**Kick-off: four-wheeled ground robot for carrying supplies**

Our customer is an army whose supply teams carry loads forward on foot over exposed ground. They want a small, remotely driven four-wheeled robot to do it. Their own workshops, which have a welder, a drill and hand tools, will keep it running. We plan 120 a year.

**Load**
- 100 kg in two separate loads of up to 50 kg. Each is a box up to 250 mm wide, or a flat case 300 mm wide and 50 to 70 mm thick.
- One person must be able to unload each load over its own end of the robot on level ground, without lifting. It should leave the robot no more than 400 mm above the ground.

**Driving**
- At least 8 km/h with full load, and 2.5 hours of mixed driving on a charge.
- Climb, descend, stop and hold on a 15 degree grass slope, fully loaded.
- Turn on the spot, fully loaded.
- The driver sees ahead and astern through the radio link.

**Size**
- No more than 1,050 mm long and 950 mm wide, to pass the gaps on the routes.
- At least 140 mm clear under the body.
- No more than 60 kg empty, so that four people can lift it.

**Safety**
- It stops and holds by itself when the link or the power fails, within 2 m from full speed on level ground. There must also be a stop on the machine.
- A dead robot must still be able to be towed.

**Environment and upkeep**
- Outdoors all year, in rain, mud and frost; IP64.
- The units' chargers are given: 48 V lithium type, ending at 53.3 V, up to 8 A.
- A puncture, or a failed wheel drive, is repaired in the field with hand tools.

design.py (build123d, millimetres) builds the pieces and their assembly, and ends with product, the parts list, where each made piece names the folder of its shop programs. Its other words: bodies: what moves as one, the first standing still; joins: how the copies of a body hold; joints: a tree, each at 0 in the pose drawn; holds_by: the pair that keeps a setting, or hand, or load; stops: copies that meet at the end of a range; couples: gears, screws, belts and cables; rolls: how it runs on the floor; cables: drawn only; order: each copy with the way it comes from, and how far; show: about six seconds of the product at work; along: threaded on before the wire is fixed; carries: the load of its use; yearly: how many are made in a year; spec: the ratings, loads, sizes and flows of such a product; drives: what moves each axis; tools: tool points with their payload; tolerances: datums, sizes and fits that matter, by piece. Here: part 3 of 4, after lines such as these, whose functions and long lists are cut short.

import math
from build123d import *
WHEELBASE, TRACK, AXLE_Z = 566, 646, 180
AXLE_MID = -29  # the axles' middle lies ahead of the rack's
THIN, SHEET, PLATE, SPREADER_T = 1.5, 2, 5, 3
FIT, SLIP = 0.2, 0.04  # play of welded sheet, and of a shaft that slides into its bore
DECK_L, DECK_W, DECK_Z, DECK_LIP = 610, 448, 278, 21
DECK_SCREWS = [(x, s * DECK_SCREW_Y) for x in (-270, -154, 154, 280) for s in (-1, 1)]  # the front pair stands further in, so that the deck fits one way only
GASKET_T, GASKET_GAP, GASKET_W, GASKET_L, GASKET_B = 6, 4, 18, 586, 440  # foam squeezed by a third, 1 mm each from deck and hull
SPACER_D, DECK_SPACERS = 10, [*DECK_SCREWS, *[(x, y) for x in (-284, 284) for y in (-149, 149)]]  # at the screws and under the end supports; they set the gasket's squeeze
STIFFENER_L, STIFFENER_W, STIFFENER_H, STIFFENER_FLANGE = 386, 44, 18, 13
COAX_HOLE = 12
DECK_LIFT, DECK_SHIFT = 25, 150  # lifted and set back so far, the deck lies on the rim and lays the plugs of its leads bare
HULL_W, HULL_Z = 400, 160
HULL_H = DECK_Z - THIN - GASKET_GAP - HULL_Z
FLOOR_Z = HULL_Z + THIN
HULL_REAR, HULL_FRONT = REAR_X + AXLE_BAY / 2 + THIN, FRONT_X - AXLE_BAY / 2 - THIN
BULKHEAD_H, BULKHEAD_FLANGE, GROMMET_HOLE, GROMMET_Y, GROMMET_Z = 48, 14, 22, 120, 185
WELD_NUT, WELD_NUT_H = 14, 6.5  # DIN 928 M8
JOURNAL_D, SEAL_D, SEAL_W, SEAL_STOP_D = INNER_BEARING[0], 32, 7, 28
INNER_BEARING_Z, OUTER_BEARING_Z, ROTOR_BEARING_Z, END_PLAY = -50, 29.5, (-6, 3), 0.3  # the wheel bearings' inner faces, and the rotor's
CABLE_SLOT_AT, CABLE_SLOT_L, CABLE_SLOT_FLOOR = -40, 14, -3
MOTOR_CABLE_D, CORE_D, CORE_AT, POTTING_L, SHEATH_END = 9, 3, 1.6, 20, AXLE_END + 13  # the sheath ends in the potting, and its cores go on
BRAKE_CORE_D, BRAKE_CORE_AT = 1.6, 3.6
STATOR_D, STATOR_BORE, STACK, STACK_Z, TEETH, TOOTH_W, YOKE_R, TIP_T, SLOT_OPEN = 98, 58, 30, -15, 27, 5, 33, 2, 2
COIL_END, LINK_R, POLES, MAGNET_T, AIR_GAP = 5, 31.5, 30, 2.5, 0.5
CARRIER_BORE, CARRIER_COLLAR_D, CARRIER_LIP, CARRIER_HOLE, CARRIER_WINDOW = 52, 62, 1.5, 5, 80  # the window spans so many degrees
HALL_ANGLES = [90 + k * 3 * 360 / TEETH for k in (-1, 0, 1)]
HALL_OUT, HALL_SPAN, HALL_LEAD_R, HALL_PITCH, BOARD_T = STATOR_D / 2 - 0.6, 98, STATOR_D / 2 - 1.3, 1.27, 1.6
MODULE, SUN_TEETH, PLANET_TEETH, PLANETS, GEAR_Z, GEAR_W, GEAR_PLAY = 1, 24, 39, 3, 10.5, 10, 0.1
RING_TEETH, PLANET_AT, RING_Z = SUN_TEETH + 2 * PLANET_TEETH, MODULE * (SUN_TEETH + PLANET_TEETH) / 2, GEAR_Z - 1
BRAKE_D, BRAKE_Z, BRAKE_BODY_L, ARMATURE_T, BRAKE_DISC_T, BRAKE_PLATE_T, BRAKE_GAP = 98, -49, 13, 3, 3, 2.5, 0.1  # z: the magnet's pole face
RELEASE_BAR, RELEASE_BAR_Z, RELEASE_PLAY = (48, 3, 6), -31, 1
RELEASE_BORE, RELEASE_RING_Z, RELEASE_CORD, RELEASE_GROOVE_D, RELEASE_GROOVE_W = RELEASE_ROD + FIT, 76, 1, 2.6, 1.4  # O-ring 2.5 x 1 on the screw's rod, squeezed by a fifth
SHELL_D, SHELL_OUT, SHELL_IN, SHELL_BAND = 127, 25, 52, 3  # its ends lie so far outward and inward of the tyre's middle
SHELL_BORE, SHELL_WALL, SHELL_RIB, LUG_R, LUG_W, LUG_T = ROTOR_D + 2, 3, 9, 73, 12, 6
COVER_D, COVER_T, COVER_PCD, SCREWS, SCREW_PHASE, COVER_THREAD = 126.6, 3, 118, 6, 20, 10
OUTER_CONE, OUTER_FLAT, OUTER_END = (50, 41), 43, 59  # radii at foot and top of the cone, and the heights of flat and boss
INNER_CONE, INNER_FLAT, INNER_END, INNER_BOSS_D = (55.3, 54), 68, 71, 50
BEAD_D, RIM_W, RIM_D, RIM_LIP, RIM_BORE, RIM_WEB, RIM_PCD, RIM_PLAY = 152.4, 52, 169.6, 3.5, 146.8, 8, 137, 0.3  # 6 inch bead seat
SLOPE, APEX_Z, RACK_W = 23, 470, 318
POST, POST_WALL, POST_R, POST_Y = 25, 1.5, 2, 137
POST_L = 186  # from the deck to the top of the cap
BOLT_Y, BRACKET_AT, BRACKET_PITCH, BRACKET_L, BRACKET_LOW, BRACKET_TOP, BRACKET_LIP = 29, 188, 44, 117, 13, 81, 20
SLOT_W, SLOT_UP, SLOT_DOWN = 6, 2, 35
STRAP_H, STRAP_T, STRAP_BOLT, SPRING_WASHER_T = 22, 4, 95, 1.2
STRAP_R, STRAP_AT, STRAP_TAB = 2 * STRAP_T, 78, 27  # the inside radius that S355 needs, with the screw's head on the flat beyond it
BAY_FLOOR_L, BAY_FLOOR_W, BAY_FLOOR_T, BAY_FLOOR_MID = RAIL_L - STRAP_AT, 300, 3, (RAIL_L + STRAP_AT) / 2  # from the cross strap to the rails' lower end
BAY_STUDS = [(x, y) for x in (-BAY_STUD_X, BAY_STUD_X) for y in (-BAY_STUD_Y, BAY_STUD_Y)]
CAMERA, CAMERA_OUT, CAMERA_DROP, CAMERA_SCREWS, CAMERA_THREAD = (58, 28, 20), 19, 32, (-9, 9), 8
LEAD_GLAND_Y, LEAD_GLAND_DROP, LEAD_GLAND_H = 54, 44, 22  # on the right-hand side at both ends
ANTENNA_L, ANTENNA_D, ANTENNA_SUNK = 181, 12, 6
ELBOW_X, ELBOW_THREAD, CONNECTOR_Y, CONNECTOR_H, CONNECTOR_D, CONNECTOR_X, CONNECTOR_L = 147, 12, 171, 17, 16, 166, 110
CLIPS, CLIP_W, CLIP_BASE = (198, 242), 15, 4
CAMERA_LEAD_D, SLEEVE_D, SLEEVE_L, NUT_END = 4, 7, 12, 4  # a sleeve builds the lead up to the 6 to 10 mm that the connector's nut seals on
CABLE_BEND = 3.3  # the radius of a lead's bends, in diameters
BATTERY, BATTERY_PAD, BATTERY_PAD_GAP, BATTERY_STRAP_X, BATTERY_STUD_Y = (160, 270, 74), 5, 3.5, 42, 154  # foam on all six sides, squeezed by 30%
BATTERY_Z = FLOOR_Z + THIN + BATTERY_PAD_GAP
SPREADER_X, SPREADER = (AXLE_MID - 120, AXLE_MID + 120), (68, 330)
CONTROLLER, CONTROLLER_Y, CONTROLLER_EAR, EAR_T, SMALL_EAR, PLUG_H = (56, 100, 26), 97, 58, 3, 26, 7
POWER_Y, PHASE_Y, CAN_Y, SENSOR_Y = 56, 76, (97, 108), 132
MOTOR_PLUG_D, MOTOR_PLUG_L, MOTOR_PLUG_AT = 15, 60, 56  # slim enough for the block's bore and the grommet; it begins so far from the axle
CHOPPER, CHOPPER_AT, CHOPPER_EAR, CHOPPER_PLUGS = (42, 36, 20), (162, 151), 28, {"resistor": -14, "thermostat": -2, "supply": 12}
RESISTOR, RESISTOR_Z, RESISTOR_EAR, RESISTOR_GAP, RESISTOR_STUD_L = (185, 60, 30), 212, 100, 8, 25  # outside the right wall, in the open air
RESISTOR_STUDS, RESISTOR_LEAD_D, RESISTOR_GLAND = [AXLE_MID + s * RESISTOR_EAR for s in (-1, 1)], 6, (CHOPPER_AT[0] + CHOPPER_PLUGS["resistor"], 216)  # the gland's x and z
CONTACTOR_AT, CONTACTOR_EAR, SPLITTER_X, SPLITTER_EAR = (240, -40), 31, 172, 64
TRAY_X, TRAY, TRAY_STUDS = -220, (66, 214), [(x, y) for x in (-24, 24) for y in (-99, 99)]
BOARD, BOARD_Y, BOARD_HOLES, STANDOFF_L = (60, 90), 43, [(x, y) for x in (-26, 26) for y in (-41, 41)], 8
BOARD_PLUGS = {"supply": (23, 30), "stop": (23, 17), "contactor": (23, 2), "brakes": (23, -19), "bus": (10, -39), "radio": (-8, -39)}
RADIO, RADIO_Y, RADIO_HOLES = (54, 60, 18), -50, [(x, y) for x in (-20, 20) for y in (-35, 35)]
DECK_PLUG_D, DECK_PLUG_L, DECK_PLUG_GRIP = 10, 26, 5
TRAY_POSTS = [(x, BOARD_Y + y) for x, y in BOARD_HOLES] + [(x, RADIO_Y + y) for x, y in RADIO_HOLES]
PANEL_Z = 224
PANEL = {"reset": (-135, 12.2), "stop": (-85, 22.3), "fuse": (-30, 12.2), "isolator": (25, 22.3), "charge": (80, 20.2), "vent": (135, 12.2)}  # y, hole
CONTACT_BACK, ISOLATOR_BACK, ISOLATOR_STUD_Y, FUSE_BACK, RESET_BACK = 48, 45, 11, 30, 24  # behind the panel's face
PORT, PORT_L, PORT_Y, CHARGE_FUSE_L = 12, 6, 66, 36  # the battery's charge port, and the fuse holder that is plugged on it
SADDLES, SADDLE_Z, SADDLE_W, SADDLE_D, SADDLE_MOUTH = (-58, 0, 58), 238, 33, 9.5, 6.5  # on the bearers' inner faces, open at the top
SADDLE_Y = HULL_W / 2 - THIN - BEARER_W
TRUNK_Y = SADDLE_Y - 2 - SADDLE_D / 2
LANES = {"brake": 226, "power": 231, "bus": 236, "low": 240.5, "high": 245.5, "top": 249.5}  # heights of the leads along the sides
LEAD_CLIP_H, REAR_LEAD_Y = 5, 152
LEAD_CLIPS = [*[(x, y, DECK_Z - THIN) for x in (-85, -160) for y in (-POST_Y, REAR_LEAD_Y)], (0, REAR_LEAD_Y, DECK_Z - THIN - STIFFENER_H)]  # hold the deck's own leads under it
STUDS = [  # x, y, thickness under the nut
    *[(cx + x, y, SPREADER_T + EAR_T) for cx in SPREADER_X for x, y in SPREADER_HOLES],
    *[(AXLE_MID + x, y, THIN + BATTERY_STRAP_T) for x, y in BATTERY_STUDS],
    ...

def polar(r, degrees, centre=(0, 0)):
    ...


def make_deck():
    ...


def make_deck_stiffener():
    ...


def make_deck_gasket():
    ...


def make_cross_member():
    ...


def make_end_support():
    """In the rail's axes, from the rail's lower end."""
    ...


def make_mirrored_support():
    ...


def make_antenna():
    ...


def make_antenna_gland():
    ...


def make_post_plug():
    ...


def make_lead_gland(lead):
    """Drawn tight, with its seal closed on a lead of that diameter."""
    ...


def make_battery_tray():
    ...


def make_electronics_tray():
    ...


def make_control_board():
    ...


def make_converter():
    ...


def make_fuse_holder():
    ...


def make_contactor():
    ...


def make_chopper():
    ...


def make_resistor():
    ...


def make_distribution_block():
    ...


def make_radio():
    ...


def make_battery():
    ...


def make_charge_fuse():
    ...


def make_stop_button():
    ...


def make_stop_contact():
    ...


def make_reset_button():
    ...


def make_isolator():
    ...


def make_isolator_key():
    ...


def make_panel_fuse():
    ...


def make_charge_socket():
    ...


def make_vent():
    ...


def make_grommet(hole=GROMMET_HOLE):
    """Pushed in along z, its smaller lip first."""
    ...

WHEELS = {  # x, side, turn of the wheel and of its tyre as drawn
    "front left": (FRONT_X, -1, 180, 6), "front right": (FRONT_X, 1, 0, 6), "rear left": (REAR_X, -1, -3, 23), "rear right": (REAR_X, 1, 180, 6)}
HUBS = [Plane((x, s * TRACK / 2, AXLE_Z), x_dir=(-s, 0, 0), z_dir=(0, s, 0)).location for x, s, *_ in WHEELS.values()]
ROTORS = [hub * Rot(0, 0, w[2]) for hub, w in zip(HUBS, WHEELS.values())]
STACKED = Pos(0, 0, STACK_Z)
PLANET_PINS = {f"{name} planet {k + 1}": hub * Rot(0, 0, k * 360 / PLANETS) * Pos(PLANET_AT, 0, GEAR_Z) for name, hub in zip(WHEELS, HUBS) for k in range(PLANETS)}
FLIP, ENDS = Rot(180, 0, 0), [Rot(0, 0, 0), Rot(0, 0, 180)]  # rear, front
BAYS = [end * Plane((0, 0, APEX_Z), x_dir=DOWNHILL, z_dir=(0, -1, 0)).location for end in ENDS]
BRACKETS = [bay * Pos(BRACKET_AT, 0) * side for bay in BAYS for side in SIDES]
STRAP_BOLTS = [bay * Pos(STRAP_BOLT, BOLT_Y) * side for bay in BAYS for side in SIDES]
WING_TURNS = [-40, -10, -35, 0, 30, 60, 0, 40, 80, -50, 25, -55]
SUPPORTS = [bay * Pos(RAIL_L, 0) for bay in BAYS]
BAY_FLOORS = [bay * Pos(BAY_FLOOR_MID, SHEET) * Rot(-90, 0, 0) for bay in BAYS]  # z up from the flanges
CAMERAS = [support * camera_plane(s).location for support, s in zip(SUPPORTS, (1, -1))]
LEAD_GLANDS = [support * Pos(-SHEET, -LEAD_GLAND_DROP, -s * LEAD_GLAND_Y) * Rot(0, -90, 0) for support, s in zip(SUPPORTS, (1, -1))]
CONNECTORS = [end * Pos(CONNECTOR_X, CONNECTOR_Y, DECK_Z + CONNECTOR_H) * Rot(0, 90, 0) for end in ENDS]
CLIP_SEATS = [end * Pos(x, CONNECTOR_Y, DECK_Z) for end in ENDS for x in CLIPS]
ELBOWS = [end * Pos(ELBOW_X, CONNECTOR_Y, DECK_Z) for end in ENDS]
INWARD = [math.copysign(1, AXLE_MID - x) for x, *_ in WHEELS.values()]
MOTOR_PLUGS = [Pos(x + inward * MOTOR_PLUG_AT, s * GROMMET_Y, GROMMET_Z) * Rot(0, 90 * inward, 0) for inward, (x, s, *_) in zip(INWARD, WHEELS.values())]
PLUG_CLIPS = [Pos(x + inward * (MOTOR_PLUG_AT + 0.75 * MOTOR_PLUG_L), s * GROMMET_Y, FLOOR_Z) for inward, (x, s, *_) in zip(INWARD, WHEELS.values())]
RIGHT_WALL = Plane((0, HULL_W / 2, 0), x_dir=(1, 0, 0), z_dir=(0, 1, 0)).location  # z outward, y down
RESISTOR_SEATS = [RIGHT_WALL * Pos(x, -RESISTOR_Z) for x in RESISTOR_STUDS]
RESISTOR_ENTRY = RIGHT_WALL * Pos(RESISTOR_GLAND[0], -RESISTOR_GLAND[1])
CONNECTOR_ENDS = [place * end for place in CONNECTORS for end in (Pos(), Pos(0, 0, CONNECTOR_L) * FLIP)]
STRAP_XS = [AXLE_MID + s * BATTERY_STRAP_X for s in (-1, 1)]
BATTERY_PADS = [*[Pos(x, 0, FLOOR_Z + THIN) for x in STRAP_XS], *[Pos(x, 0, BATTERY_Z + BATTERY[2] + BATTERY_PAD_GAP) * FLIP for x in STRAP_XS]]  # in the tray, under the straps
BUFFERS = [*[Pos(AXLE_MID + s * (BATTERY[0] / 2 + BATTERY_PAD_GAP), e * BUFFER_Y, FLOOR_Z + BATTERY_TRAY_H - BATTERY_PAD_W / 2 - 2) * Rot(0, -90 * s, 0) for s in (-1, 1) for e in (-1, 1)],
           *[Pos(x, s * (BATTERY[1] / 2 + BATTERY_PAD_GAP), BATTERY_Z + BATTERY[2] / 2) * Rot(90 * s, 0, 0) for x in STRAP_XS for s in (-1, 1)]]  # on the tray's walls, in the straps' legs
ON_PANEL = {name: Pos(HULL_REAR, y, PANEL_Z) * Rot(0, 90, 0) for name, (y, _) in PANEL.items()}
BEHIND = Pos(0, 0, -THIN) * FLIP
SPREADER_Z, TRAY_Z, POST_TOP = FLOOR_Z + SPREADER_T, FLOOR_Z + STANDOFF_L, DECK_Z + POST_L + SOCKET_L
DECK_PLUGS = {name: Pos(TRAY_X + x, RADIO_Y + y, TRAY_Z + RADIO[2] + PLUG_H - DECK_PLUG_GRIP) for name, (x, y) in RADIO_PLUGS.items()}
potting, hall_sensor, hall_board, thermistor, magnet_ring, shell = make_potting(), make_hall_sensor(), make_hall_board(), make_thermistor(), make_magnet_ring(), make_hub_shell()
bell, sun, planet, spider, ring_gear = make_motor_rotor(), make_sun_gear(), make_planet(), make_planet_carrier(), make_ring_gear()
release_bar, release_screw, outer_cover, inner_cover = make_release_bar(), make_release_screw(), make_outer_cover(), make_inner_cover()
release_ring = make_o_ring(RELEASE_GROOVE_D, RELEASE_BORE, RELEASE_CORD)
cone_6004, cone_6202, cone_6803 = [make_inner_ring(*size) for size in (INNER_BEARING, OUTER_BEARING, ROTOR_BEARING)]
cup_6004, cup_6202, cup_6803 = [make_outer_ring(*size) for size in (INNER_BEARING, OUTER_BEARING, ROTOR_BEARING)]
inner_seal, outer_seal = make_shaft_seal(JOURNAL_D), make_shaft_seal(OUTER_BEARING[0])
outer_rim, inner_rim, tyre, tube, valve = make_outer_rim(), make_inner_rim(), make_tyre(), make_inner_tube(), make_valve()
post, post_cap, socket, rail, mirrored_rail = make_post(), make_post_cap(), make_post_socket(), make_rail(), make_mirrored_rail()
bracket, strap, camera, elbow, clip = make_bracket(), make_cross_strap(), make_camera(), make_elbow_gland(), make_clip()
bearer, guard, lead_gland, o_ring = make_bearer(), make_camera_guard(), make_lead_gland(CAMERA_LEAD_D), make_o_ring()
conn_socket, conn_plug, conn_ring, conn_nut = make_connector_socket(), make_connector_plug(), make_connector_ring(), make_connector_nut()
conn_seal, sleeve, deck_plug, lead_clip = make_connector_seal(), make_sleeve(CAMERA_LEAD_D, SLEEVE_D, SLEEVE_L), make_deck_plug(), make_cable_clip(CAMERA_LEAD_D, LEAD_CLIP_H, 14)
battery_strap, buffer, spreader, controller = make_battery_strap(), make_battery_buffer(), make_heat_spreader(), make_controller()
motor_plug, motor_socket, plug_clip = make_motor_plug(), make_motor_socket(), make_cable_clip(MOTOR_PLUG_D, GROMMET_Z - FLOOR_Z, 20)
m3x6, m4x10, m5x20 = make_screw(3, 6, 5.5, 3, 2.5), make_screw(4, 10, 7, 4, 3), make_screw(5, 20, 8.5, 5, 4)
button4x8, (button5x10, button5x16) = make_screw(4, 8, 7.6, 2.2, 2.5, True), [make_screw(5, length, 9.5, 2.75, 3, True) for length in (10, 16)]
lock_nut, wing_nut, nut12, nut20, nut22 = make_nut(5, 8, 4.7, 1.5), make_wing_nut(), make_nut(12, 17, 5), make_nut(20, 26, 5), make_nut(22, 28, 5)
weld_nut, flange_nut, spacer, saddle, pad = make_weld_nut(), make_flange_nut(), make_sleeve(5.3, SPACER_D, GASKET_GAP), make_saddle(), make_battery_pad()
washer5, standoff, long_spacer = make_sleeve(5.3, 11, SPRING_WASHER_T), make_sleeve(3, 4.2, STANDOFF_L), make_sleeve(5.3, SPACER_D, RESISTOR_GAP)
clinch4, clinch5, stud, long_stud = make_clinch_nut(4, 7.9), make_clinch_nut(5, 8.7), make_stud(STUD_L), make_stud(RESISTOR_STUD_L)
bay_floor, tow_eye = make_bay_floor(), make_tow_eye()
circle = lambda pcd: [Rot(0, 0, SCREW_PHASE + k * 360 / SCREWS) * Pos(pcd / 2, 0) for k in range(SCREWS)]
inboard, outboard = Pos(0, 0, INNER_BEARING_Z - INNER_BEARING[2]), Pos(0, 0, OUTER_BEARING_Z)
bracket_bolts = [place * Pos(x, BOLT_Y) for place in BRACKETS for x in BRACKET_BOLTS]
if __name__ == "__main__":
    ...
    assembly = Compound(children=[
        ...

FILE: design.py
        *[hub * Pos(0, 0, RELEASE_BAR_Z) * release_bar for hub in HUBS],  # Release bar
        *[hub * release_screw for hub in HUBS],  # Release screw
        *[hub * Pos(0, 0, RELEASE_RING_Z) * release_ring for hub in HUBS],  # Release O-ring
        *[hub * Pos(0, 0, z) * cone_6803 for hub in HUBS for z in ROTOR_BEARING_Z],  # Rotor bearing inner ring
        *[hub * Pos(0, 0, z) * cup_6803 for hub in HUBS for z in ROTOR_BEARING_Z],  # Rotor bearing outer ring
        *[hub * bell for hub in HUBS],  # Motor rotor
        *[hub * STACKED * magnet_ring for hub in HUBS],  # Rotor magnets
        *[hub * sun for hub in HUBS],  # Sun gear
        *[place * planet for place in PLANET_PINS.values()],  # Planet
        *[hub * spider for hub in HUBS],  # Planet carrier
        *[rotor * ring_gear for rotor in ROTORS],  # Ring gear
        *[hub * inboard * cone_6004 for hub in HUBS],  # Bearing inner ring
        *[rotor * inboard * cup_6004 for rotor in ROTORS],  # Bearing outer ring
        *[hub * outboard * cone_6202 for hub in HUBS],  # Outboard bearing inner ring
        *[rotor * outboard * cup_6202 for rotor in ROTORS],  # Outboard bearing outer ring
        *[rotor * FLIP * Pos(0, 0, INNER_END - SEAL_W) * inner_seal for rotor in ROTORS],  # Shaft seal
        *[rotor * Pos(0, 0, OUTER_END - SEAL_W) * outer_seal for rotor in ROTORS],  # Outboard shaft seal
        *[rotor * shell for rotor in ROTORS],  # Hub shell
        *[rotor * outer_cover for rotor in ROTORS],  # Outer cover
        *[rotor * FLIP * inner_cover for rotor in ROTORS],  # Inner cover
        *[rotor * at * side * Pos(0, 0, face + COVER_T) * m4x10 for rotor in ROTORS for side, face in ((Pos(), SHELL_OUT), (FLIP, SHELL_IN)) for at in circle(COVER_PCD)],  # Cover screw with thread lock
        *[rotor * outer_rim for rotor in ROTORS],  # Outer rim
        *[rotor * FLIP * inner_rim for rotor in ROTORS],  # Inner rim
        *[rotor * at * Pos(0, 0, LUG_T / 2 + RIM_WEB) * m5x20 for rotor in ROTORS for at in circle(RIM_PCD)],  # Rim screw with thread lock
        *[hub * Rot(0, 0, w[3]) * tyre for hub, w in zip(HUBS, WHEELS.values())],  # Tyre
        *[rotor * tube for rotor in ROTORS],  # Inner tube
        *[rotor * valve for rotor in ROTORS],  # Valve
        Pos(AXLE_MID, 0, FLOOR_Z) * make_battery_tray(),  # Battery tray-1
        *[place * pad for place in BATTERY_PADS],  # Battery pad
        *[place * buffer for place in BUFFERS],  # Battery buffer
        Pos(AXLE_MID, 0, BATTERY_Z) * make_battery(),  # Battery-1
        Pos(AXLE_MID + BATTERY[0] / 2, PORT_Y, PANEL_Z) * Rot(0, 90, 0) * make_charge_fuse(),  # Charge fuse-1
        *[Pos(x, 0, FLOOR_Z + THIN) * battery_strap for x in STRAP_XS],  # Battery strap
        *[Pos(x, 0, FLOOR_Z) * spreader for x in SPREADER_X],  # Heat spreader
        *[Pos(x, s * CONTROLLER_Y, SPREADER_Z) * Rot(0, 0, 90 - 90 * s) * controller for x in SPREADER_X for s in (-1, 1)],  # Motor controller
        Pos(*CHOPPER_AT, FLOOR_Z) * make_chopper(),  # Chopper-1
        RIGHT_WALL * Pos(AXLE_MID, -RESISTOR_Z, RESISTOR_GAP) * make_resistor(),  # Braking resistor-1
        *[place * long_spacer for place in RESISTOR_SEATS],  # Resistor spacer
        *[place * Pos(0, 0, RESISTOR_GAP + EAR_T) * flange_nut for place in RESISTOR_SEATS],  # Resistor nut
        RESISTOR_ENTRY * BEHIND * make_lead_gland(RESISTOR_LEAD_D),  # Wall gland-1
        *[place * plug_clip for place in PLUG_CLIPS],  # Plug clip
        *[place * motor_plug for place in MOTOR_PLUGS],  # Motor plug
        *[place * motor_socket for place in MOTOR_PLUGS],  # Motor socket
        Pos(SPREADER_X[0], 0, SPREADER_Z) * make_converter(),  # Converter-1
        Pos(SPREADER_X[1], 0, SPREADER_Z) * make_fuse_holder(),  # Main fuse-1
        Pos(*CONTACTOR_AT, FLOOR_Z) * make_contactor(),  # Contactor-1
        Pos(SPLITTER_X, 0, FLOOR_Z) * make_distribution_block(),  # Distribution block-1
        Pos(TRAY_X, 0, FLOOR_Z) * make_electronics_tray(),  # Electronics tray-1
        *[Pos(TRAY_X + x, y, FLOOR_Z) * standoff for x, y in TRAY_POSTS],  # Standoff
        Pos(TRAY_X, BOARD_Y, TRAY_Z) * make_control_board(),  # Control board-1
        Pos(TRAY_X, RADIO_Y, TRAY_Z) * make_radio(),  # Radio-1
        DECK_PLUGS["antenna"] * deck_plug,  # Antenna plug-1
        *[DECK_PLUGS[name] * deck_plug for name in ("front", "rear")],  # Camera plug
        *[Pos(TRAY_X + x, y, TRAY_Z + (BOARD_T if y > 0 else EAR_T)) * m3x6 for x, y in TRAY_POSTS],  # Board screw with thread lock
        *[Pos(x, y, FLOOR_Z + grip) * flange_nut for x, y, grip in STUDS],  # Stud nut
        ON_PANEL["stop"] * make_stop_button(),  # Stop button-1
        ON_PANEL["stop"] * make_stop_contact(),  # Stop contact-1
        ON_PANEL["reset"] * make_reset_button(),  # Reset button-1
        ON_PANEL["isolator"] * make_isolator(),  # Isolator switch-1
        ON_PANEL["isolator"] * make_isolator_key(),  # Isolator key-1
        ON_PANEL["fuse"] * make_panel_fuse(),  # Converter fuse-1
        ON_PANEL["charge"] * make_charge_socket(),  # Charge socket-1
        ON_PANEL["vent"] * make_vent(),  # Vent-1
        *[place * nut22 for place in (ON_PANEL["stop"] * BEHIND, ON_PANEL["isolator"])],  # Switch nut
        ON_PANEL["charge"] * BEHIND * nut20,  # Socket nut-1
        *[place * BEHIND * nut12 for place in (*ELBOWS, ON_PANEL["vent"], ON_PANEL["fuse"], ON_PANEL["reset"])],  # Gland nut
        *[end * Pos(x, SADDLE_Y, SADDLE_Z) * Rot(90, 0, 0) * saddle for end in ENDS for x in SADDLES],  # Wire saddle
        Pos(0, 0, HULL_Z + HULL_H - (GASKET_T - GASKET_GAP) / 2) * make_deck_gasket(),  # Deck gasket-1
        *[Pos(x, y, HULL_Z + HULL_H) * spacer for x, y in DECK_SPACERS],  # Deck spacer
        Pos(0, 0, DECK_Z) * make_deck(),  # Deck-1
        Pos(0, 0, DECK_Z - THIN) * make_deck_stiffener(),  # Deck stiffener-1
        Pos(0, -POST_Y, DECK_Z - THIN) * make_grommet(COAX_HOLE),  # Coax grommet-1
        *[Pos(*at) * FLIP * lead_clip for at in LEAD_CLIPS],  # Lead clip
        *[Pos(x, y, DECK_Z) * button5x10 for x, y in DECK_SCREWS],  # Deck screw with thread lock
        *[Pos(0, s * POST_Y, DECK_Z) * post for s in (-1, 1)],  # Post
        Pos(0, 0, DECK_Z + POST_L - POST / 2) * Rot(-90, 0, 0) * make_cross_member(),  # Cross member-1
        *[end * Pos(0, POST_Y, DECK_Z + POST_L) * post_cap for end in ENDS[::-1]],  # Post cap
        *[Pos(0, s * POST_Y, DECK_Z + POST_L) * socket for s in (-1, 1)],  # Post socket
        SUPPORTS[0] * make_end_support(),  # End support-1
        SUPPORTS[1] * make_mirrored_support(),  # Mirrored support-1
        *[place * guard for place in SUPPORTS],  # Camera guard
        *[bay * Pos(0, 0, RACK_W / 2) * rail for bay in BAYS],  # Rail
        *[bay * Pos(0, 0, -RACK_W / 2) * mirrored_rail for bay in BAYS],  # Mirrored rail
        *[place * bay_floor for place in BAY_FLOORS],  # Bay floor
        *[place * Pos(x, y, BAY_FLOOR_T) * FLIP * stud for place in BAY_FLOORS for x, y in BAY_STUDS],  # Bay stud
        *[place * Pos(x, y, -SHEET) * FLIP * flange_nut for place in BAY_FLOORS for x, y in BAY_STUDS],  # Bay nut
        *[place * bracket for place in BRACKETS],  # Bracket
        *[place * Pos(0, 0, -SHEET) * FLIP * button5x16 for place in bracket_bolts],  # Bracket screw with thread lock
        *[place * Pos(0, 0, SHEET) * washer5 for place in bracket_bolts],  # Bracket washer
        *[place * Pos(0, 0, SHEET + SPRING_WASHER_T) * Rot(0, 0, turn) * wing_nut for place, turn in zip(bracket_bolts, WING_TURNS)],  # Wing nut
        *[bay * Pos(STRAP_AT, BOLT_Y) * strap for bay in BAYS],  # Cross strap
        *[place * Pos(0, 0, -SHEET - FIT - STRAP_T) * FLIP * button5x16 for place in STRAP_BOLTS],  # Strap screw
        *[place * lock_nut for place in STRAP_BOLTS],  # Strap nut
        Pos(0, -POST_Y, POST_TOP) * make_antenna_gland(),  # Antenna gland-1
        Pos(0, -POST_Y, POST_TOP) * make_antenna(),  # Antenna-1
        Pos(0, POST_Y, POST_TOP) * make_post_plug(),  # Post plug-1
        *[place * elbow for place in ELBOWS],  # Elbow gland
        *[place * BEHIND * clinch4 for place in CLIP_SEATS],  # Deck clinch nut
        *[place * clip for place in CLIP_SEATS],  # Connector clip
        *[place * Pos(0, 0, CLIP_BASE) * button4x8 for place in CLIP_SEATS],  # Clip screw with thread lock
        *[place * conn_socket for place in CONNECTORS],  # Connector socket
        *[place * conn_plug for place in CONNECTORS],  # Connector plug
        *[place * conn_ring for place in CONNECTORS],  # Connector ring
        *[place * conn_seal for place in CONNECTORS],  # Connector seal
        *[place * conn_nut for place in CONNECTOR_ENDS],  # Connector nut
        *[place * Pos(0, 0, NUT_END - SLEEVE_L) * sleeve for place in CONNECTOR_ENDS],  # Lead sleeve
        *[place * camera for place in CAMERAS],  # Drive camera
        *[place * Pos(-CAMERA[0] / 2 - SHEET, y) * Rot(0, -90, 0) * button4x8 for place in CAMERAS for y in CAMERA_SCREWS],  # Camera screw with thread lock
        *[place * lead_gland for place in LEAD_GLANDS],  # Lead gland
        *[place * nut12 for place in (*[gland * Pos(0, 0, -SHEET) * FLIP for gland in LEAD_GLANDS], RESISTOR_ENTRY)],  # Lead gland nut
    ])


# ======== Harness
def cable(d, colour, *corners):
    """A lead on the hull, straight from corner to corner, with bends of a little over three diameters."""
    line = [Vector(p) for p in corners]
    ways = [(b - a).normalized() for a, b in zip(line, line[1:])]
    through = [(line[0], ways[0])]
    for p, a, b in zip(line[1:], ways, ways[1:]):
        run = CABLE_BEND * d * math.tan(math.radians(a.get_angle(b)) / 2)
        through += [(p - a * run, a), (p + b * run, b)]
    through.append((line[-1], ways[-1]))
    return {"d": d, "finish": f"{colour} rubber", "through": [["hull", [round(v, 2) for v in p], [round(v, 3) for v in way]] for p, way in through]}


def motor_leads(i):
    """From the windings, the Hall board and the brake's coil through the axle and the bulkhead to the plug, and on to the controller."""
    (x, s, *_), inward, on_hub = list(WHEELS.values())[i], INWARD[i], lambda *p: (HUBS[i] * Pos(*p)).position
    coils, past = STACK_Z - STACK / 2 - COIL_END, CABLE_SLOT_AT - 3.5
    cores = [("yellow", -1, 1, 100, coils + 2.5), ("blue", 1, 1, 80, coils + 2.5), ("green", -1, -1, 120, coils + 2.5), ("grey", 1, -1, 60, coils - BOARD_T / 2)]
    coil = [(STATOR_BORE / 2, BRAKE_Z - 7), (CARRIER_BORE / 2 + 1, BRAKE_Z - 4), (CARRIER_BORE / 2 + 1, past), (BRAKE_CORE_AT, past), (BRAKE_CORE_AT, SHEATH_END)]
    leads = [cable(BRAKE_CORE_D, "violet", *[on_hub(0, y, z) for y, z in coil])]
    for colour, u, v, angle, end in cores:
        aside, rise = u * CORE_AT, CABLE_SLOT_AT + 2 - v * 2.4
        leads.append(cable(CORE_D, colour, on_hub(*polar(LINK_R, angle), end), on_hub(aside, 17, rise), on_hub(aside, v * CORE_AT, rise), on_hub(aside, v * CORE_AT, SHEATH_END)))
    home, plug = SPREADER_X[x > 0], SPREADER_Z + CONTROLLER[2] + PLUG_H
    start, tail = (x + inward * at for at in (MOTOR_PLUG_AT, MOTOR_PLUG_AT + MOTOR_PLUG_L))
    phase, sensor = s * (GROMMET_Y - 3), s * (GROMMET_Y + 3.5)
    return [*leads,
            cable(MOTOR_CABLE_D, "black", on_hub(0, 0, SHEATH_END), (x, s * 175, AXLE_Z), (x, s * GROMMET_Y, GROMMET_Z), (start, s * GROMMET_Y, GROMMET_Z)),
            cable(6, "orange", (tail, phase, GROMMET_Z), (tail + inward * 20, phase, GROMMET_Z), (tail + inward * 20, phase, 225), (home, s * PHASE_Y, 225), (home, s * PHASE_Y, plug)),
            cable(3.5, "grey", (tail, sensor, GROMMET_Z), (tail + inward * 12, sensor, GROMMET_Z), (tail + inward * 12, sensor, 210), (home, s * SENSOR_Y, 210), (home, s * SENSOR_Y, plug))]

def on_board(name, z=TRAY_Z + BOARD_T, aside=0):
    return TRAY_X + BOARD_PLUGS[name][0], BOARD_Y + BOARD_PLUGS[name][1] + aside, z


def brake_lead(i):
    """A twin lead from the motor's socket to its two pins on the control board."""
    (x, s, *_), inward = list(WHEELS.values())[i], INWARD[i]
    tail, y, z = x + inward * (MOTOR_PLUG_AT + MOTOR_PLUG_L), s * GROMMET_Y, GROMMET_Z + 5
    level, aside = (LANES["brake"], s * 2.5) if x > 0 else (LANES["brake"] - 6, s * 7.5)
    along = trunk("brake", s, 100, -194) if x > 0 else ()
    pins = on_board("brakes", level, aside)
    return cable(2.5, "violet", (tail, y, z), (tail + inward * 9, y, z), (tail + inward * 9, y, level), *along, (pins[0] + 15, pins[1] + s * 14, level), pins, on_board("brakes", aside=aside))


def deck_leads():
    """Antenna and cameras. They belong to the deck and are clipped under it; each ends in a loop and a plug at the radio, so that the deck is set back, unplugged and lifted off."""
    deck, clipped, low, loop = DECK_Z + CONNECTOR_H, DECK_Z - THIN - LEAD_CLIP_H, DECK_Z - THIN - STIFFENER_H - LEAD_CLIP_H, DECK_Z - 14
    tail = {name: (place * Pos(0, 0, DECK_PLUG_L)).position for name, place in DECK_PLUGS.items()}
    rising = lambda name, z: [tail[name], (tail[name].X, tail[name].Y, z)]
    inlet = lambda s: [(s * ELBOW_X, s * CONNECTOR_Y, low), (s * ELBOW_X, s * CONNECTOR_Y, deck), (s * (CONNECTOR_X + NUT_END), s * CONNECTOR_Y, deck)]
    clips = lambda y, end: [(-230, y, loop), (-190, y, clipped), (-70, y, clipped), (-35, y, end)]
    leads = [cable(3, "black", *rising("antenna", loop), (-275, -85, loop), (-275, -POST_Y, loop), *clips(-POST_Y, low - 3), (0, -POST_Y, low - 3), (0, -POST_Y, POST_TOP - ANTENNA_SUNK)),
             cable(CAMERA_LEAD_D, "black", *rising("front", low), (-285, -90, low), (-285, -CONNECTOR_Y, low), *inlet(-1)),
             cable(CAMERA_LEAD_D, "black", *rising("rear", loop), (-285, -20, loop), (-285, REAR_LEAD_Y, loop), *clips(REAR_LEAD_Y, low), (105, REAR_LEAD_Y, low), *inlet(1))]
    for s, gland, camera in zip((1, -1), LEAD_GLANDS, CAMERAS):
        way = [(CONNECTOR_X + CONNECTOR_L - NUT_END, CONNECTOR_Y, deck), (299, CONNECTOR_Y, deck), (295, 141, 292), (260, 141, 293)]
        if s < 0:  # the front lead crosses to its gland, and is tied to the slot that it passes
            way[-1:] = [(254, 136, 298), (257, 92, 314), (283, 54, 318), (268, -10, 312)]
        through = [gland * Pos(0, 0, LEAD_GLAND_H + 18), gland * Pos(0, 0, -22), camera * Pos(CAMERA[0] / 2 + 7, 0), camera * Pos(CAMERA[0] / 2, 0)]
        leads.append(cable(CAMERA_LEAD_D, "black", *[(s * x, s * y, z) for x, y, z in way], *[place.position for place in through]))
    return leads


def trunk(lane, side, start, end):
    """A stretch in one bearer's open saddles, so that nothing lies over the battery."""
    return (start, side * TRUNK_Y, LANES[lane]), (end, side * TRUNK_Y, LANES[lane])


def riser(lane, x, y, z):
    """From a plug up to its lane."""
    return (x, y, z), (x, y, LANES[lane])


def harness():
    (front, rear), (kx, ky), back = SPREADER_X, CONTACTOR_AT, AXLE_MID + BATTERY[0] / 2 + PORT_L
    plug, fuse, coil, split, converter = SPREADER_Z + CONTROLLER[2] + PLUG_H, SPREADER_Z + 25, FLOOR_Z + 39, FLOOR_Z + 25, SPREADER_Z + 27
    radio, level = TRAY_Z + RADIO[2] + PLUG_H, PANEL_Z
    stop, reset, key, charge, small = (PANEL[name][0] for name in ("stop", "reset", "isolator", "charge", "fuse"))
    live, switched, stud, contact, holder = key + ISOLATOR_STUD_Y, key - ISOLATOR_STUD_Y, HULL_REAR - ISOLATOR_BACK, HULL_REAR - CONTACT_BACK, HULL_REAR - FUSE_BACK
    on_chopper = lambda name, z=FLOOR_Z + CHOPPER[2] + PLUG_H: (CHOPPER_AT[0] + CHOPPER_PLUGS[name], CHOPPER_AT[1], z)
    leads = [lead for i in range(len(WHEELS)) for lead in (*motor_leads(i), brake_lead(i))]
    leads += [  # 48 V: battery, fuse, isolator, contactor, distribution block, and back
        cable(6, "red", (back, -12, level), (rear, -12, level), (rear, -12, fuse)),
        cable(6, "red", (rear, 12, fuse), (rear, 12, level), (175, 12, level), (220, live, level), (stud, live, level)),
        cable(6, "red", (stud + 4, switched - 4, level), (stud + 4, -2, level), (kx, ky + 10, level), (kx, ky + 10, coil)),
        cable(6, "red", (kx, ky - 10, coil), (kx, ky - 10, level), (SPLITTER_X + 9, -15, level), (SPLITTER_X + 9, -15, split)),
        cable(6, "black", (back, 28, level), (SPLITTER_X - 9, 28, level), (SPLITTER_X - 9, 28, split)),
        cable(5, "black", (HULL_REAR - 22, charge, level), (240, charge, level), (200, PORT_Y, level), (back - PORT_L + CHARGE_FUSE_L, PORT_Y, level))]
    for s, outlet in ((-1, -45), (1, 26)):  # twin leads to the controllers
        leads += [cable(6, "red", (SPLITTER_X - 9, s * 45, split), (SPLITTER_X - 9, s * 45, 219), (rear, s * POWER_Y, 219), (rear, s * POWER_Y, plug)),
                  cable(6, "red", *riser("power", SPLITTER_X + 9, outlet, split), *trunk("power", s, 140, -118), *riser("power", front, s * POWER_Y, plug)[::-1])]
    (gx, gz), outside = RESISTOR_GLAND, HULL_W / 2 + RESISTOR_GAP + 20
    leads += [  # chopper, braking resistor, and its thermostat
        cable(6, "red", (SPLITTER_X + 9, 45, split), (SPLITTER_X + 9, 45, 212), on_chopper("supply", 212), on_chopper("supply")),
        cable(RESISTOR_LEAD_D, "black", on_chopper("resistor"), on_chopper("resistor", gz), (gx, outside, gz), (AXLE_MID + RESISTOR[0] / 2, outside, gz)),
        cable(2.5, "white", *riser("top", *on_chopper("thermostat")), *trunk("top", 1, 110, -160), *riser("top", *on_board("contactor", aside=2.5))[::-1])]
    leads += [  # converter, 12 V, stop circuit
        cable(2.5, "red", (stud + 5, switched, level + 4), (stud + 5, switched, 239), (holder + 8, small, 239), (holder + 8, small, level + 5)),
        cable(2.5, "red", (holder, small, level), *riser("high", holder - 9, small, level), *trunk("high", 1, 200, -135), *riser("high", front + 8, -4, converter)[::-1]),
        cable(2.5, "black", *riser("low", SPLITTER_X - 9, -3, split), *trunk("low", 1, 140, -128), *riser("low", front + 8, 4, converter)[::-1]),
        cable(4, "yellow", (front - 8, 16, converter), (front - 8, 16, 212), on_board("supply", 212), on_board("supply")),
        cable(5, "yellow", *riser("low", *on_board("stop")), (-176, 38, LANES["low"]), *trunk("low", -1, -170, 205), (222, stop - 4, level + 8), (contact, stop - 4, level + 8)),
        cable(3.5, "yellow", (contact, stop - 8, level - 6), (contact - 14, stop - 8, level - 6), (contact - 14, reset, level), (HULL_REAR - RESET_BACK, reset, level)),
        cable(3.5, "blue", *riser("high", kx + 13, ky, coil), *trunk("high", -1, 190, -160), *riser("high", *on_board("contactor", aside=-2.5))[::-1])]
    a, b = CAN_Y
    leads += [  # CAN bus from the board through the controllers to the battery, and the radio's supply, data and stop contact
        cable(3, "green", *riser("bus", *on_board("bus")), *riser("bus", front, -a, plug)[::-1]),
        cable(3, "green", *riser("bus", rear, -a, plug), *riser("bus", rear, a, plug)[::-1]),
        *[cable(3, "green", *riser("bus", front, s * b, plug), *trunk("bus", s, -135, 80), *riser("bus", rear, s * b, plug)[::-1]) for s in (-1, 1)],
        cable(3, "green", (front, a, plug), (front, a, level), (AXLE_MID - BATTERY[0] / 2 - PORT_L, a, level)),
        cable(3.5, "grey", on_board("radio"), on_board("radio", 208), (TRAY_X, RADIO_Y + 20, 208), (TRAY_X, RADIO_Y + 20, radio))]
    return leads + deck_leads()


# ======== The product
def some(name, count, group=0):
    """The names of count copies: those of the first wheel or bay, or of a later one."""
    return [f"{name}-{group * count + k + 1}" for k in range(count)]


def put(copies, way=(0, 0, 1), travel=150, **more):
    return {"put": [copies] if isinstance(copies, str) else list(copies), "from": [round(v, 4) for v in way], "travel": travel, **more}


def toward(place, way):
    return tuple((place * Pos(way)).position - place.position)


def thread(d, start, end, male=True, pitch=1.5, at=(0, 0)):
    return [{"male": male, "d": d, "pitch": pitch, "from": [*at, start], "to": [*at, end]}]


def into_bay(copy, i):
    """Before the bulkheads and the nose go in: down into the hull, along into the axle's bay, and out to the wall."""
    _, s, *_ = list(WHEELS.values())[i]
    return {"put": [copy], "path": [[0, -s * 30, 0], [0, 0, 6], [INWARD[i] * 104, 0, 0], [0, 0, 130]]}


def copies(counts, i):
    return [c for piece, count in counts.items() for c in some(piece, count, i)]


def wheel_steps(i, s):
    """One wheel, built aside round its motor; the cable's plug goes ahead through the block, and the axle follows and is clamped from above."""
    n, out, inward = i + 1, (0, s, 0), (0, -s, 0)
    tyre = {"group": f"tyre {n}", "steps": [{"put": [f"Inner tube-{n}", f"Valve-{n}"]}, {"put": [f"Tyre-{n}"], "in_place": "opened"}]}  # the flat tube is tucked into the tyre
    wheel = {"group": f"wheel {n}", "steps": [
        {"put": copies(STANDING | SPINNING | {"Planet": PLANETS} | ROTOR, i)}, put(f"Inner rim-{n}", inward, 150), put(f"@tyre {n}", out, 170), put(f"Outer rim-{n}", out, 110),
        put(some("Rim screw with thread lock", SCREWS, i), out, 60), put(f"Axle O-ring-{n}", inward, 15)]}
    return [put(f"Axle block-{n}", out, 30), put(some("Block screw with thread lock", 4, i), out, 70), tyre, wheel, put(f"@wheel {n}", out, 100),
            put(f"Axle clamp-{n}", travel=30), put(some("Clamp screw with thread lock", 2, i), travel=35)]


def order():
    below, rear, left, right, sides = (0, 0, -1), (1, 0, 0), (0, -1, 0), (0, 1, 0), [s for _, s, *_ in WHEELS.values()]
    steps = [{"put": ["Hull tub-1"]}, put(some("Tow eye", 2), below, 25), put(some("Floor stud", len(STUDS)), below, 25), put(some("Wall stud", 2), left, 30)]
    for i, s in enumerate(sides):
        steps += [{"group": f"axle plate {i + 1}", "steps": [{"put": [f"Axle plate-{i + 1}"]}, put(some("Weld nut", 4, i), (0, -s, 0), 10)]}, into_bay(f"@axle plate {i + 1}", i)]
    steps += [{"put": [f"{name} sill-1"], "path": [[0, -s * 6, 0], [0, 0, 150]]} for name, s in (("Right", 1), ("Left", -1))]
    steps += [put(some("Bearer", 2)), put(some("Bulkhead", 2)), put("Nose plate-1", travel=90), put(some("Hull clinch nut", len(DECK_SCREWS)), below, 10),
              put(some("Grommet", 2), (-1, 0, 0), 12), put(some("Grommet", 2, 1), rear, 12)]
    for i, s in enumerate(sides):
        steps += wheel_steps(i, s)
    lined = [{"put": ["Battery tray-1"]}, put(some("Battery pad", 2), travel=50), *[put(some("Battery buffer", 2, k), (-s, 0, 0), 10) for k, s in enumerate((-1, 1))]]
    steps += [{"group": "battery tray", "steps": lined}]
    for k in range(2):
        lined = [{"put": [f"Battery strap-{k + 1}"]}, put(f"Battery pad-{k + 3}", below, 90), *[put(f"Battery buffer-{2 * k + j + 5}", (0, -s, 0), 10) for j, s in enumerate((-1, 1))]]
        steps += [{"group": f"battery strap {k + 1}", "steps": lined}]
    steps += [{"group": "electronics", "steps": [{"put": ["Electronics tray-1"]}, put(some("Standoff", 8), below, 15), put(["Control board-1", "Radio-1"], travel=20), put(some("Board screw with thread lock", 8), travel=30)]},
              put("@electronics"), put(some("Heat spreader", 2)), put([*some("Motor controller", 4), "Converter-1", "Main fuse-1"]), put(["Contactor-1", "Distribution block-1", "Chopper-1"]),
              put("@battery tray"), put("Battery-1"), put("@battery strap 1"), put("@battery strap 2"), put(some("Stud nut", len(STUDS))), put("Charge fuse-1", rear, 15),
              put(some("Resistor spacer", 2), right, 30), put("Braking resistor-1", right, 20), put(some("Resistor nut", 2), right, 20), put("Wall gland-1", left, 12), put("Lead gland nut-3", right, 12),
              put(some("Plug clip", 4)), *[put([f"Motor plug-{n}", f"Motor socket-{n}"]) for n in range(1, 5)],
              put(["Stop button-1", "Reset button-1", "Converter fuse-1", "Charge socket-1", "Vent-1"], rear, 45), put(["Switch nut-1", "Socket nut-1", *some("Gland nut", 5)[2:]], (-1, 0, 0), 42),
              *[{"put": [c], "path": [[-back, 0, 0], [0, 0, 100]]} for c, back in (("Stop contact-1", 15), ("Isolator switch-1", 40))], put("Switch nut-2", rear, 25),
              put("Isolator key-1", rear, 25, turn={"at": list(ON_PANEL["isolator"].position), "axis": list(rear), "angle": 90})]
    steps += [{"put": some("Wire saddle", len(SADDLES), k), "path": [[0, -s * 5, 0], [0, 0, 80]]} for k, s in enumerate((1, -1))]
    steps += [put(["Antenna plug-1", *some("Camera plug", 2)], travel=20), put("Deck gasket-1", travel=20), put(some("Deck spacer", len(DECK_SPACERS)), travel=20)]
    deck = [{"put": ["Deck-1"]}, put(some("Deck clinch nut", 4), below, 30), put("Deck stiffener-1", below, 30), put(some("Post", 2), travel=30), put("Cross member-1", travel=40),
            put(some("Post cap", 2), travel=20), put(some("Post socket", 2), travel=20), put(END_SUPPORTS, travel=30)]
    deck += [put(f"{name}-{k + 1}", toward(bay, (1, 0.4, 0)), 60) for k, bay in enumerate(BAYS) for name in ("Rail", "Mirrored rail")]
    deck += [put(f"Camera guard-{k + 1}", toward(bay, (1, 0, 0)), 20) for k, bay in enumerate(BAYS)]
    deck += [put("Coax grommet-1", below, 40), put("Grommet-5", below, 20), put(["Antenna gland-1", "Post plug-1"], travel=20), put("Antenna-1", travel=40), put(some("Elbow gland", 2), travel=20), put(some("Gland nut", 2), below, 30),
             put(some("Connector clip", 4), travel=15), put(some("Clip screw with thread lock", 4), travel=25), put(some("Lead clip", len(LEAD_CLIPS)), below, 20)]
    for k, place in enumerate(CAMERAS):
        deck += [put([f"Connector socket-{k + 1}", f"Connector plug-{k + 1}", f"Connector ring-{k + 1}", f"Connector seal-{k + 1}", *some("Connector nut", 2, k), *some("Lead sleeve", 2, k)], travel=20),
                 put(f"Lead gland-{k + 1}", toward(BAYS[k], (-1, 0, 0)), 20), put(f"Lead gland nut-{k + 1}", toward(BAYS[k], (1, 0, 0)), 20),
                 put(f"Drive camera-{k + 1}", toward(BAYS[k], (1, 0, 0)), 40), put(some("Camera screw with thread lock", 2, k), toward(place, (-1, 0, 0)), 20)]
    steps += [{"group": "deck", "steps": deck}, {"put": ["@deck"], "path": [[0, 0, DECK_LIFT], [DECK_SHIFT, 0, 0], [0, 0, 60]]},  # its leads are plugged in while it lies set back
              put(some("Deck screw with thread lock", len(DECK_SCREWS)), travel=25)]
    for k, bay in enumerate(BAYS):
        up, down = toward(bay, (0, 1, 0)), toward(bay, (0, -1, 0))
        steps += [{"group": f"bay floor {k + 1}", "steps": [{"put": [f"Bay floor-{k + 1}"]}, put(some("Bay stud", len(BAY_STUDS), k), up, 25)]},
                  put(f"@bay floor {k + 1}", up, 50), put(some("Bay nut", len(BAY_STUDS), k), down, 20)]
    steps += [put(f"Cross strap-{k + 1}", toward(bay, (0, 1, 0)), 50) for k, bay in enumerate(BAYS)]
    for k, place in enumerate(BRACKETS):
        out, inward = toward(place, (0, 0, 1)), toward(place, (0, 0, -1))
        steps += [put([*some("Bracket screw with thread lock", 3, k), f"Strap screw-{k + 1}"], inward, 25), put([f"Bracket-{k + 1}", f"Strap nut-{k + 1}"], out, 30),
                  put(some("Bracket washer", 3, k), out, 20), put(some("Wing nut", 3, k), out, 20)]
    return steps


def joins():
    # MIG: unbroken seams on the hull's corners, nose and tab slots and round the posts, dressed flat under the gasket; stitches elsewhere
    welds = [("Hull tub-1", c) for c in ("Nose plate-1", "Right sill-1", "Left sill-1", *some("Bulkhead", 2), *some("Axle plate", 4), *some("Bearer", 2), *some("Tow eye", 2))]
    welds += [("Bearer-1", "Right sill-1"), ("Bearer-2", "Left sill-1")]
    welds += [("Deck-1", c) for c in ("Deck stiffener-1", *some("Post", 2), *END_SUPPORTS)]
    welds += [(f"Axle plate-{i + 1}", f"Bulkhead-{i // 2 + 1}") for i in range(len(WHEELS))]  # the bulkheads take the axles' bending
    welds += [(f"Axle plate-{i + 1}", c) for i in range(len(WHEELS)) for c in some("Weld nut", 4, i)]
    for n in (1, 2):
        welds += [(f"Post-{n}", c) for c in ("Cross member-1", f"Post cap-{n}")]
        welds += [(f"Post cap-{n}", c) for c in (f"Post socket-{n}", f"Rail-{n}", f"Mirrored rail-{3 - n}")]
        welds += [(END_SUPPORTS[n - 1], c) for c in (f"Rail-{n}", f"Mirrored rail-{n}", f"Camera guard-{n}")]
        welds.append((f"Rail-{n}", f"Mirrored rail-{3 - n}"))  # at the ridge
    # Clinched before the coat, which seals the studs' flush heads
    pressed = [(c, "Hull tub-1") for c in some("Floor stud", len(STUDS)) + some("Wall stud", 2) + some("Hull clinch nut", len(DECK_SCREWS))]
    pressed += [(c, "Deck-1") for c in some("Deck clinch nut", 4)] + [(c, "Electronics tray-1") for c in some("Standoff", 8)]
    pressed += [(c, f"Bay floor-{k + 1}") for k in range(2) for c in some("Bay stud", len(BAY_STUDS), k)]
    pressed.append(("Antenna-1", "Antenna gland-1"))  # the gland's nut squeezes its seal round the whip
    pressed.append(("Charge fuse-1", "Battery-1"))  # plugged on; its contacts and collar grip the port
    glued = [("Deck gasket-1", "Hull tub-1"), *[(c, "Battery tray-1") for c in some("Battery pad", 2) + some("Battery buffer", 4)], *[(c, "Hull tub-1") for c in some("Plug clip", 4)]]
    for k in range(2):  # pads, saddles and clips are self-adhesive
        glued += [(c, f"Battery strap-{k + 1}") for c in (f"Battery pad-{k + 3}", *some("Battery buffer", 2, k + 2))] + [(c, f"Bearer-{k + 1}") for c in some("Wire saddle", len(SADDLES), k)]
    glued += [(f"Lead clip-{k + 1}", "Deck-1" if x else "Deck stiffener-1") for k, (x, *_) in enumerate(LEAD_CLIPS)]
    snapped = [(c, f"Bulkhead-{k + 1}") for k in range(2) for c in some("Grommet", 2, k)] + [("Coax grommet-1", "Deck-1"), ("Grommet-5", "Deck stiffener-1")]
    snapped += [(f"Connector {part}-{k + 1}", f"Connector clip-{2 * k + j}") for k in range(2) for j, part in ((1, "socket"), (2, "plug"))]
    clamped = []
    for n in range(1, 5):
        pairs = lambda *names: [(f"{a}-{n}", f"{b}-{n}") for a, b in names]
        pressed += pairs(("Tyre", "Inner rim"), ("Tyre", "Outer rim"))  # the tube's air presses the beads onto the rim
        glued.append((f"Axle block-{n}", "Hull tub-1"))  # flange sealant that parts again; the screws hold
        glued += pairs(("Valve", "Inner tube"))  # vulcanised
        snapped += pairs(("Motor socket", "Plug clip"))
        clamped += pairs(("Axle clamp", "Axle"))
    kinds = {"weld": welds, "press": pressed, "glue": glued, "snap": snapped, "clamp": clamped}
    return [[a, b, kind] for kind, pairs in kinds.items() for a, b in pairs]


def gearing(i, name):
    """The ring turns with the wheel, the planets in it on standing pins, and the sun and rotor the other way round."""
    planets = some("Planet", PLANETS, i)
    meshes = [(f"{name} planet {k + 1}", f"{name} wheel", RING_TEETH / PLANET_TEETH, [planet, f"Ring gear-{i + 1}"]) for k, planet in enumerate(planets)]
    meshes.append((f"{name} rotor", f"{name} planet 1", -PLANET_TEETH / SUN_TEETH, [f"Sun gear-{i + 1}", planets[0]]))
    return [{"follows": follower, "drive": driver, "ratio": ratio, "between": pair, "unit": True} for follower, driver, ratio, pair in meshes]


def fits(*features):
    """Rounds that are held to a fit: diameter, z and band."""
    return {"features": [{"at": [0, d / 2, z], "size": band} for d, z, band in features]}


def made(name, material, finish):
    return {name: {"folder": name.lower().replace(" ", "_"), "material": material, "finish": finish}}


def unit(name, finish, material, grams, **more):
    return {"bought": name, "finish": finish, "material": material, "grams": grams, **more}


OLIVE, DARK_GREEN, BLACK, WHITE, BLUE = "#4f6d48 paint", "#2f4b40 paint", "#14161b paint", "#dde6ea plastic", "#2848d0 plastic"
STEEL, STRONG_STEEL, ALLOY, SOFT_ALLOY = "mild steel S235", "structural steel S355", "aluminium 6061-T6", "aluminium 5052-H32"
MOTOR = "hub motor 48 V 500 W with planetary gearbox 4.25:1, no freewheel, spring-applied brake 10 N m 12 V 12 W with hand release, Hall sensors and thermistor, 20 mm side-mount axle"
TUBE, CONNECTOR = "inner tube for a 6 inch split scooter rim, short side-bent valve", "in-line connector SP17, 4 poles, IP68, with reducing sleeves for 4 mm cable"
MOTOR_CONNECTOR = "in-line motor connector, keyed, 3 poles 45 A and 8 poles 2 A"
STOP, ISOLATOR = "emergency stop button 22 mm, NC contact 24 V DC 6 A, IP65", "battery isolator switch 48 V 100 A with key, IP65"
STANDING = {"Axle": 1, "Key": 1, "Circlip": 1, "Stator carrier": 1, "Stator": 1, "Winding": 1, "Hall sensor": len(HALL_ANGLES), "Hall board": 1, "Thermistor": 1, "Cable potting": 1,
            "Brake magnet": 1, "Brake armature": 1, "Brake plate": 1, "Release bar": 1, "Release screw": 1, "Release O-ring": 1, "Planet carrier": 1,
            "Bearing inner ring": 1, "Outboard bearing inner ring": 1, "Rotor bearing inner ring": 2}
SPINNING = {"Motor rotor": 1, "Rotor magnets": 1, "Sun gear": 1, "Brake disc": 1, "Rotor bearing outer ring": 2}
ROTOR = {"Hub shell": 1, "Ring gear": 1, "Bearing outer ring": 1, "Outboard bearing outer ring": 1, "Shaft seal": 1, "Outboard shaft seal": 1, "Outer cover": 1, "Inner cover": 1,
         "Cover screw with thread lock": 2 * SCREWS}
TURNING = ROTOR | {"Outer rim": 1, "Inner rim": 1, "Rim screw with thread lock": SCREWS, "Tyre": 1, "Inner tube": 1, "Valve": 1}
RIM_THREADS = [t for k in range(SCREWS) for t in thread(5, LUG_T / 2, LUG_T / 2 + RIM_WEB, False, 0.8, polar(RIM_PCD / 2, k * 360 / SCREWS - SCREW_PHASE))]
CAMERA_THREADS = [{"male": False, "d": 4, "pitch": 0.7, "from": [-CAMERA[0] / 2, y, 0], "to": [CAMERA_THREAD - CAMERA[0] / 2, y, 0]} for y in CAMERA_SCREWS]
END_SUPPORTS = ["End support-1", "Mirrored support-1"]
BRACKET_NAMES = ["rear left bracket", "rear right bracket", "front right bracket", "front left bracket"]
BRACKET_RANGE = [-SLOT_DOWN - (SLOT_W - 5) / 2, SLOT_UP + (SLOT_W - 5) / 2]

product = {
    "name": "Spider four-wheel skid-steer ground robot",
    "yearly": 120,
    "pieces": {
        **made("Hull tub", STEEL, DARK_GREEN), **made("Nose plate", STEEL, DARK_GREEN), **made("Bulkhead", STEEL, DARK_GREEN), **made("Axle plate", STEEL, DARK_GREEN),
        **made("Bearer", STEEL, DARK_GREEN), **made("Tow eye", STEEL, DARK_GREEN), **made("Mirrored support", STEEL, OLIVE), **made("Camera guard", STEEL, OLIVE),
        **made("Right sill", STEEL, OLIVE), **made("Left sill", STEEL, OLIVE), **made("Deck", STEEL, OLIVE), **made("Deck stiffener", STEEL, OLIVE),
        **made("Post", STEEL, OLIVE), **made("Post cap", STEEL, OLIVE), **made("Cross member", STEEL, OLIVE), **made("Post socket", STEEL, OLIVE), **made("End support", STEEL, OLIVE),
        **made("Rail", STEEL, OLIVE), **made("Mirrored rail", STEEL, OLIVE), **made("Bracket", STEEL, OLIVE), **made("Cross strap", STRONG_STEEL, OLIVE),
        **made("Deck gasket", "foam", "black rubber"), **made("Battery pad", "foam", "black rubber"), **made("Battery buffer", "foam", "black rubber"),
        **made("Axle block", ALLOY, "black anodised aluminium"), **made("Axle clamp", "steel C45", "zinc steel"),
        **made("Battery tray", SOFT_ALLOY, "aluminium"), **made("Battery strap", STEEL, "zinc steel"), **made("Heat spreader", SOFT_ALLOY, "aluminium"),
        **made("Electronics tray", SOFT_ALLOY, "aluminium"), **made("Bay floor", SOFT_ALLOY, "aluminium"), **made("Control board", "FR4", "green plastic"),
        "Axle": unit(MOTOR, "blackened steel", "alloy steel 42CrMo4", 390),
        "Key": unit(MOTOR, "steel", "steel C45", 5),
        "Circlip": unit(MOTOR, "blackened steel", "spring steel", 2),
        "Stator carrier": unit(MOTOR, "aluminium", "aluminium A380", 128),
        "Stator": unit(MOTOR, "steel", "electrical steel M270-35A", 690),
        "Winding": unit(MOTOR, "copper", "copper", 290),
        "Hall sensor": unit(MOTOR, "black plastic", "epoxy", 0.1),
        "Hall board": unit(MOTOR, "green plastic", "FR4", 4),
        "Thermistor": unit(MOTOR, "black plastic", "epoxy", 0.1),
        "Cable potting": unit(MOTOR, "black rubber", "silicone", 1),
        "Brake magnet": unit(MOTOR, "zinc steel", STEEL, 400),
        "Brake armature": unit(MOTOR, "steel", STEEL, 128),
        "Brake disc": unit(MOTOR, "#5a4a3c plastic", "phenolic laminate", 28),
        "Brake plate": unit(MOTOR, "steel", "steel C45", 97),
        "Release bar": unit(MOTOR, "steel", "steel C45", 7),
        "Release screw": unit(MOTOR, "blackened steel", "alloy steel 42CrMo4", 13),
        "Release O-ring": unit(MOTOR, "black rubber", "rubber NBR", 0.01),
        "Rotor bearing inner ring": unit(MOTOR, "steel", "bearing steel 100Cr6", 3),
        "Rotor bearing outer ring": unit(MOTOR, "steel", "bearing steel 100Cr6", 5),
        "Motor rotor": unit(MOTOR, "zinc steel", STEEL, 427),
        "Rotor magnets": unit(MOTOR, "nickel", "NdFeB", 164),
        "Sun gear": unit(MOTOR, "steel", "case-hardening steel 16MnCr5", 67),
        "Planet": unit(MOTOR, "steel", "case-hardening steel 16MnCr5", 57),
        "Planet carrier": unit(MOTOR, "steel", "alloy steel 42CrMo4", 110),
        "Ring gear": unit(MOTOR, "steel", "alloy steel 42CrMo4", 170),
        "Bearing inner ring": unit(MOTOR, "steel", "bearing steel 100Cr6", 22),
        "Bearing outer ring": unit(MOTOR, "steel", "bearing steel 100Cr6", 47),
        "Outboard bearing inner ring": unit(MOTOR, "steel", "bearing steel 100Cr6", 14),
        "Outboard bearing outer ring": unit(MOTOR, "steel", "bearing steel 100Cr6", 31),
        "Shaft seal": unit(MOTOR, "black rubber", "rubber NBR", 6),
        "Outboard shaft seal": unit(MOTOR, "black rubber", "rubber NBR", 6),
        "Hub shell": unit(MOTOR, BLACK, "aluminium A380", 306),
        "Outer cover": unit(MOTOR, BLACK, "aluminium A380", 174),
        "Inner cover": unit(MOTOR, BLACK, "aluminium A380", 170),
        "Cover screw with thread lock": unit(MOTOR, "zinc steel", "bolt steel 23MnB4", 1.8),
        "Outer rim": unit("outer half of the hub motor's 6 inch split rim", BLACK, "aluminium A380", 217),
        "Inner rim": unit("inner half of the hub motor's 6 inch split rim, tapped M5", BLACK, "aluminium A380", 227, threads=RIM_THREADS),
        "Rim screw with thread lock": {"bought": "ISO4762 M5x20"},
        "Axle O-ring": {"bought": "ORING 14x1.5", "finish": "black rubber", "material": "rubber NBR"},
        "Weld nut": unit("square weld nut DIN 928 M8", DARK_GREEN, STEEL, 7, threads=thread(8, 0, WELD_NUT_H, False, 1.25)),
        "Tyre": unit("ATV tyre 145/70-6", "#23262e rubber", "rubber NR", 1900),
        "Inner tube": unit(TUBE, "black rubber", "rubber butyl", 330),
        "Valve": unit(TUBE, "brass", "brass", 12),
        "Battery": unit("lithium-ion battery 13S 48 V 20 Ah 960 Wh, 100 A common-port protection board (BMS) with CAN, thermistor and charge cut-off under 0 C", "#1f4f9f plastic", "PVC", 5800),
        "Motor controller": unit("BLDC motor controller 48 V 30 A, Hall inputs, CAN", "aluminium", "aluminium", 230),
        "Chopper": unit("brake chopper 48 V 30 A, set to 54 V", "aluminium", "aluminium", 60),
        "Braking resistor": unit("aluminium-housed braking resistor 2 ohm 300 W, IP65, with NC thermostat 150 C", "aluminium", "aluminium", 550),
        "Resistor spacer": unit("spacer 5.3 x 10 x 8", "stainless steel", "stainless steel 304", 4),
        "Resistor nut": unit("flanged lock nut DIN 6926 M5", "zinc steel", "steel C45", 2, threads=thread(5, 0, 5.4, False, 0.8)),
        "Bay nut": unit("flanged lock nut DIN 6926 M5", "zinc steel", "steel C45", 2, threads=thread(5, 0, 5.4, False, 0.8)),
        "Wall gland": {"bought": "GLAND M12", "finish": "nickel"},
        "Motor plug": unit(MOTOR_CONNECTOR, "black plastic", "PA6", 12),
        "Motor socket": unit(MOTOR_CONNECTOR, "black plastic", "PA6", 10),
        "Plug clip": unit("self-adhesive cable clip 15 mm", "black plastic", "PA6", 3),
        "Charge fuse": unit("plug-on fuse holder with fuse 58 V 10 A", "black plastic", "PA6", 10),
        "Converter": unit("DC-DC converter 48 V to 12 V 6 A", "aluminium", "aluminium", 80),
        "Main fuse": unit("fuse holder with MIDI fuse 58 V 100 A", "black plastic", "PA6", 45),
        "Contactor": unit("contactor 48 V 100 A, 12 V coil, with precharge", "black plastic", "PA6-GF30", 180),
        "Distribution block": unit("two-pole distribution block 58 V 100 A, five XT60 outlets with 30 A fuses", "dark grey plastic", "PA6", 150),
        "Radio": unit("control and video radio 12 V 6 W, two M8 camera inputs, SMA antenna socket, fail-safe stop contact 30 V DC 1 A", "dark grey paint", "aluminium", 95),
        "Antenna plug": unit("SMA plug 50 ohm", "brass", "brass", 5),
        "Camera plug": unit("M8 plug, 4 poles", "black plastic", "PA6", 6),
        "Lead clip": unit("self-adhesive cable clip 4 mm", "black plastic", "PA6", 0.5),
        "Stop button": unit(STOP, "red plastic", "PA6", 30, threads=thread(22, 0, -14)),
        "Stop contact": unit(STOP, "black plastic", "PA6", 20),
        "Reset button": unit("push button 12 mm, momentary NO contact 24 V 2 A, IP67", BLUE, "PA6", 6, threads=thread(12, 0, -10)),
        "Isolator switch": unit(ISOLATOR, "black plastic", "PA6", 85, threads=thread(22, -THIN, 16)),
        "Isolator key": unit(ISOLATOR, "red plastic", "PA6", 10),
        "Converter fuse": unit("panel fuse holder with ceramic fuse 5 x 20, 3 A, IP67", "black plastic", "PA6", 8, threads=thread(12, 0, -10)),
        "Wire saddle": unit("self-adhesive open wire saddle 33 x 9.5", "black plastic", "PA6", 2),
        "Deck spacer": unit("spacer 5.3 x 10 x 4", "stainless steel", "stainless steel 304", 2),
        "Bracket washer": unit("conical spring washer DIN 6796 M5", "zinc steel", "spring steel", 1),
        "Stud nut": unit("flanged lock nut DIN 6926 M5", "zinc steel", "steel C45", 2, threads=thread(5, 0, 5.4, False, 0.8)),
        "Charge socket": unit("charge socket 58 V 10 A with cap, IP67", "black plastic", "PA6", 20, threads=thread(20, 0, -12)),
        "Vent": unit("membrane vent M12 x 1.5", "black plastic", "PA6", 3, threads=thread(12, 0, -9)),
        "Grommet": unit("grommet 18 x 22 x 1.5", "black rubber", "rubber EPDM", 2),
        "Coax grommet": unit("grommet 8 x 12 x 1.5", "black rubber", "rubber EPDM", 1),
        "Antenna": unit("whip antenna 50 ohm", "#34363f plastic", "TPU", 22),
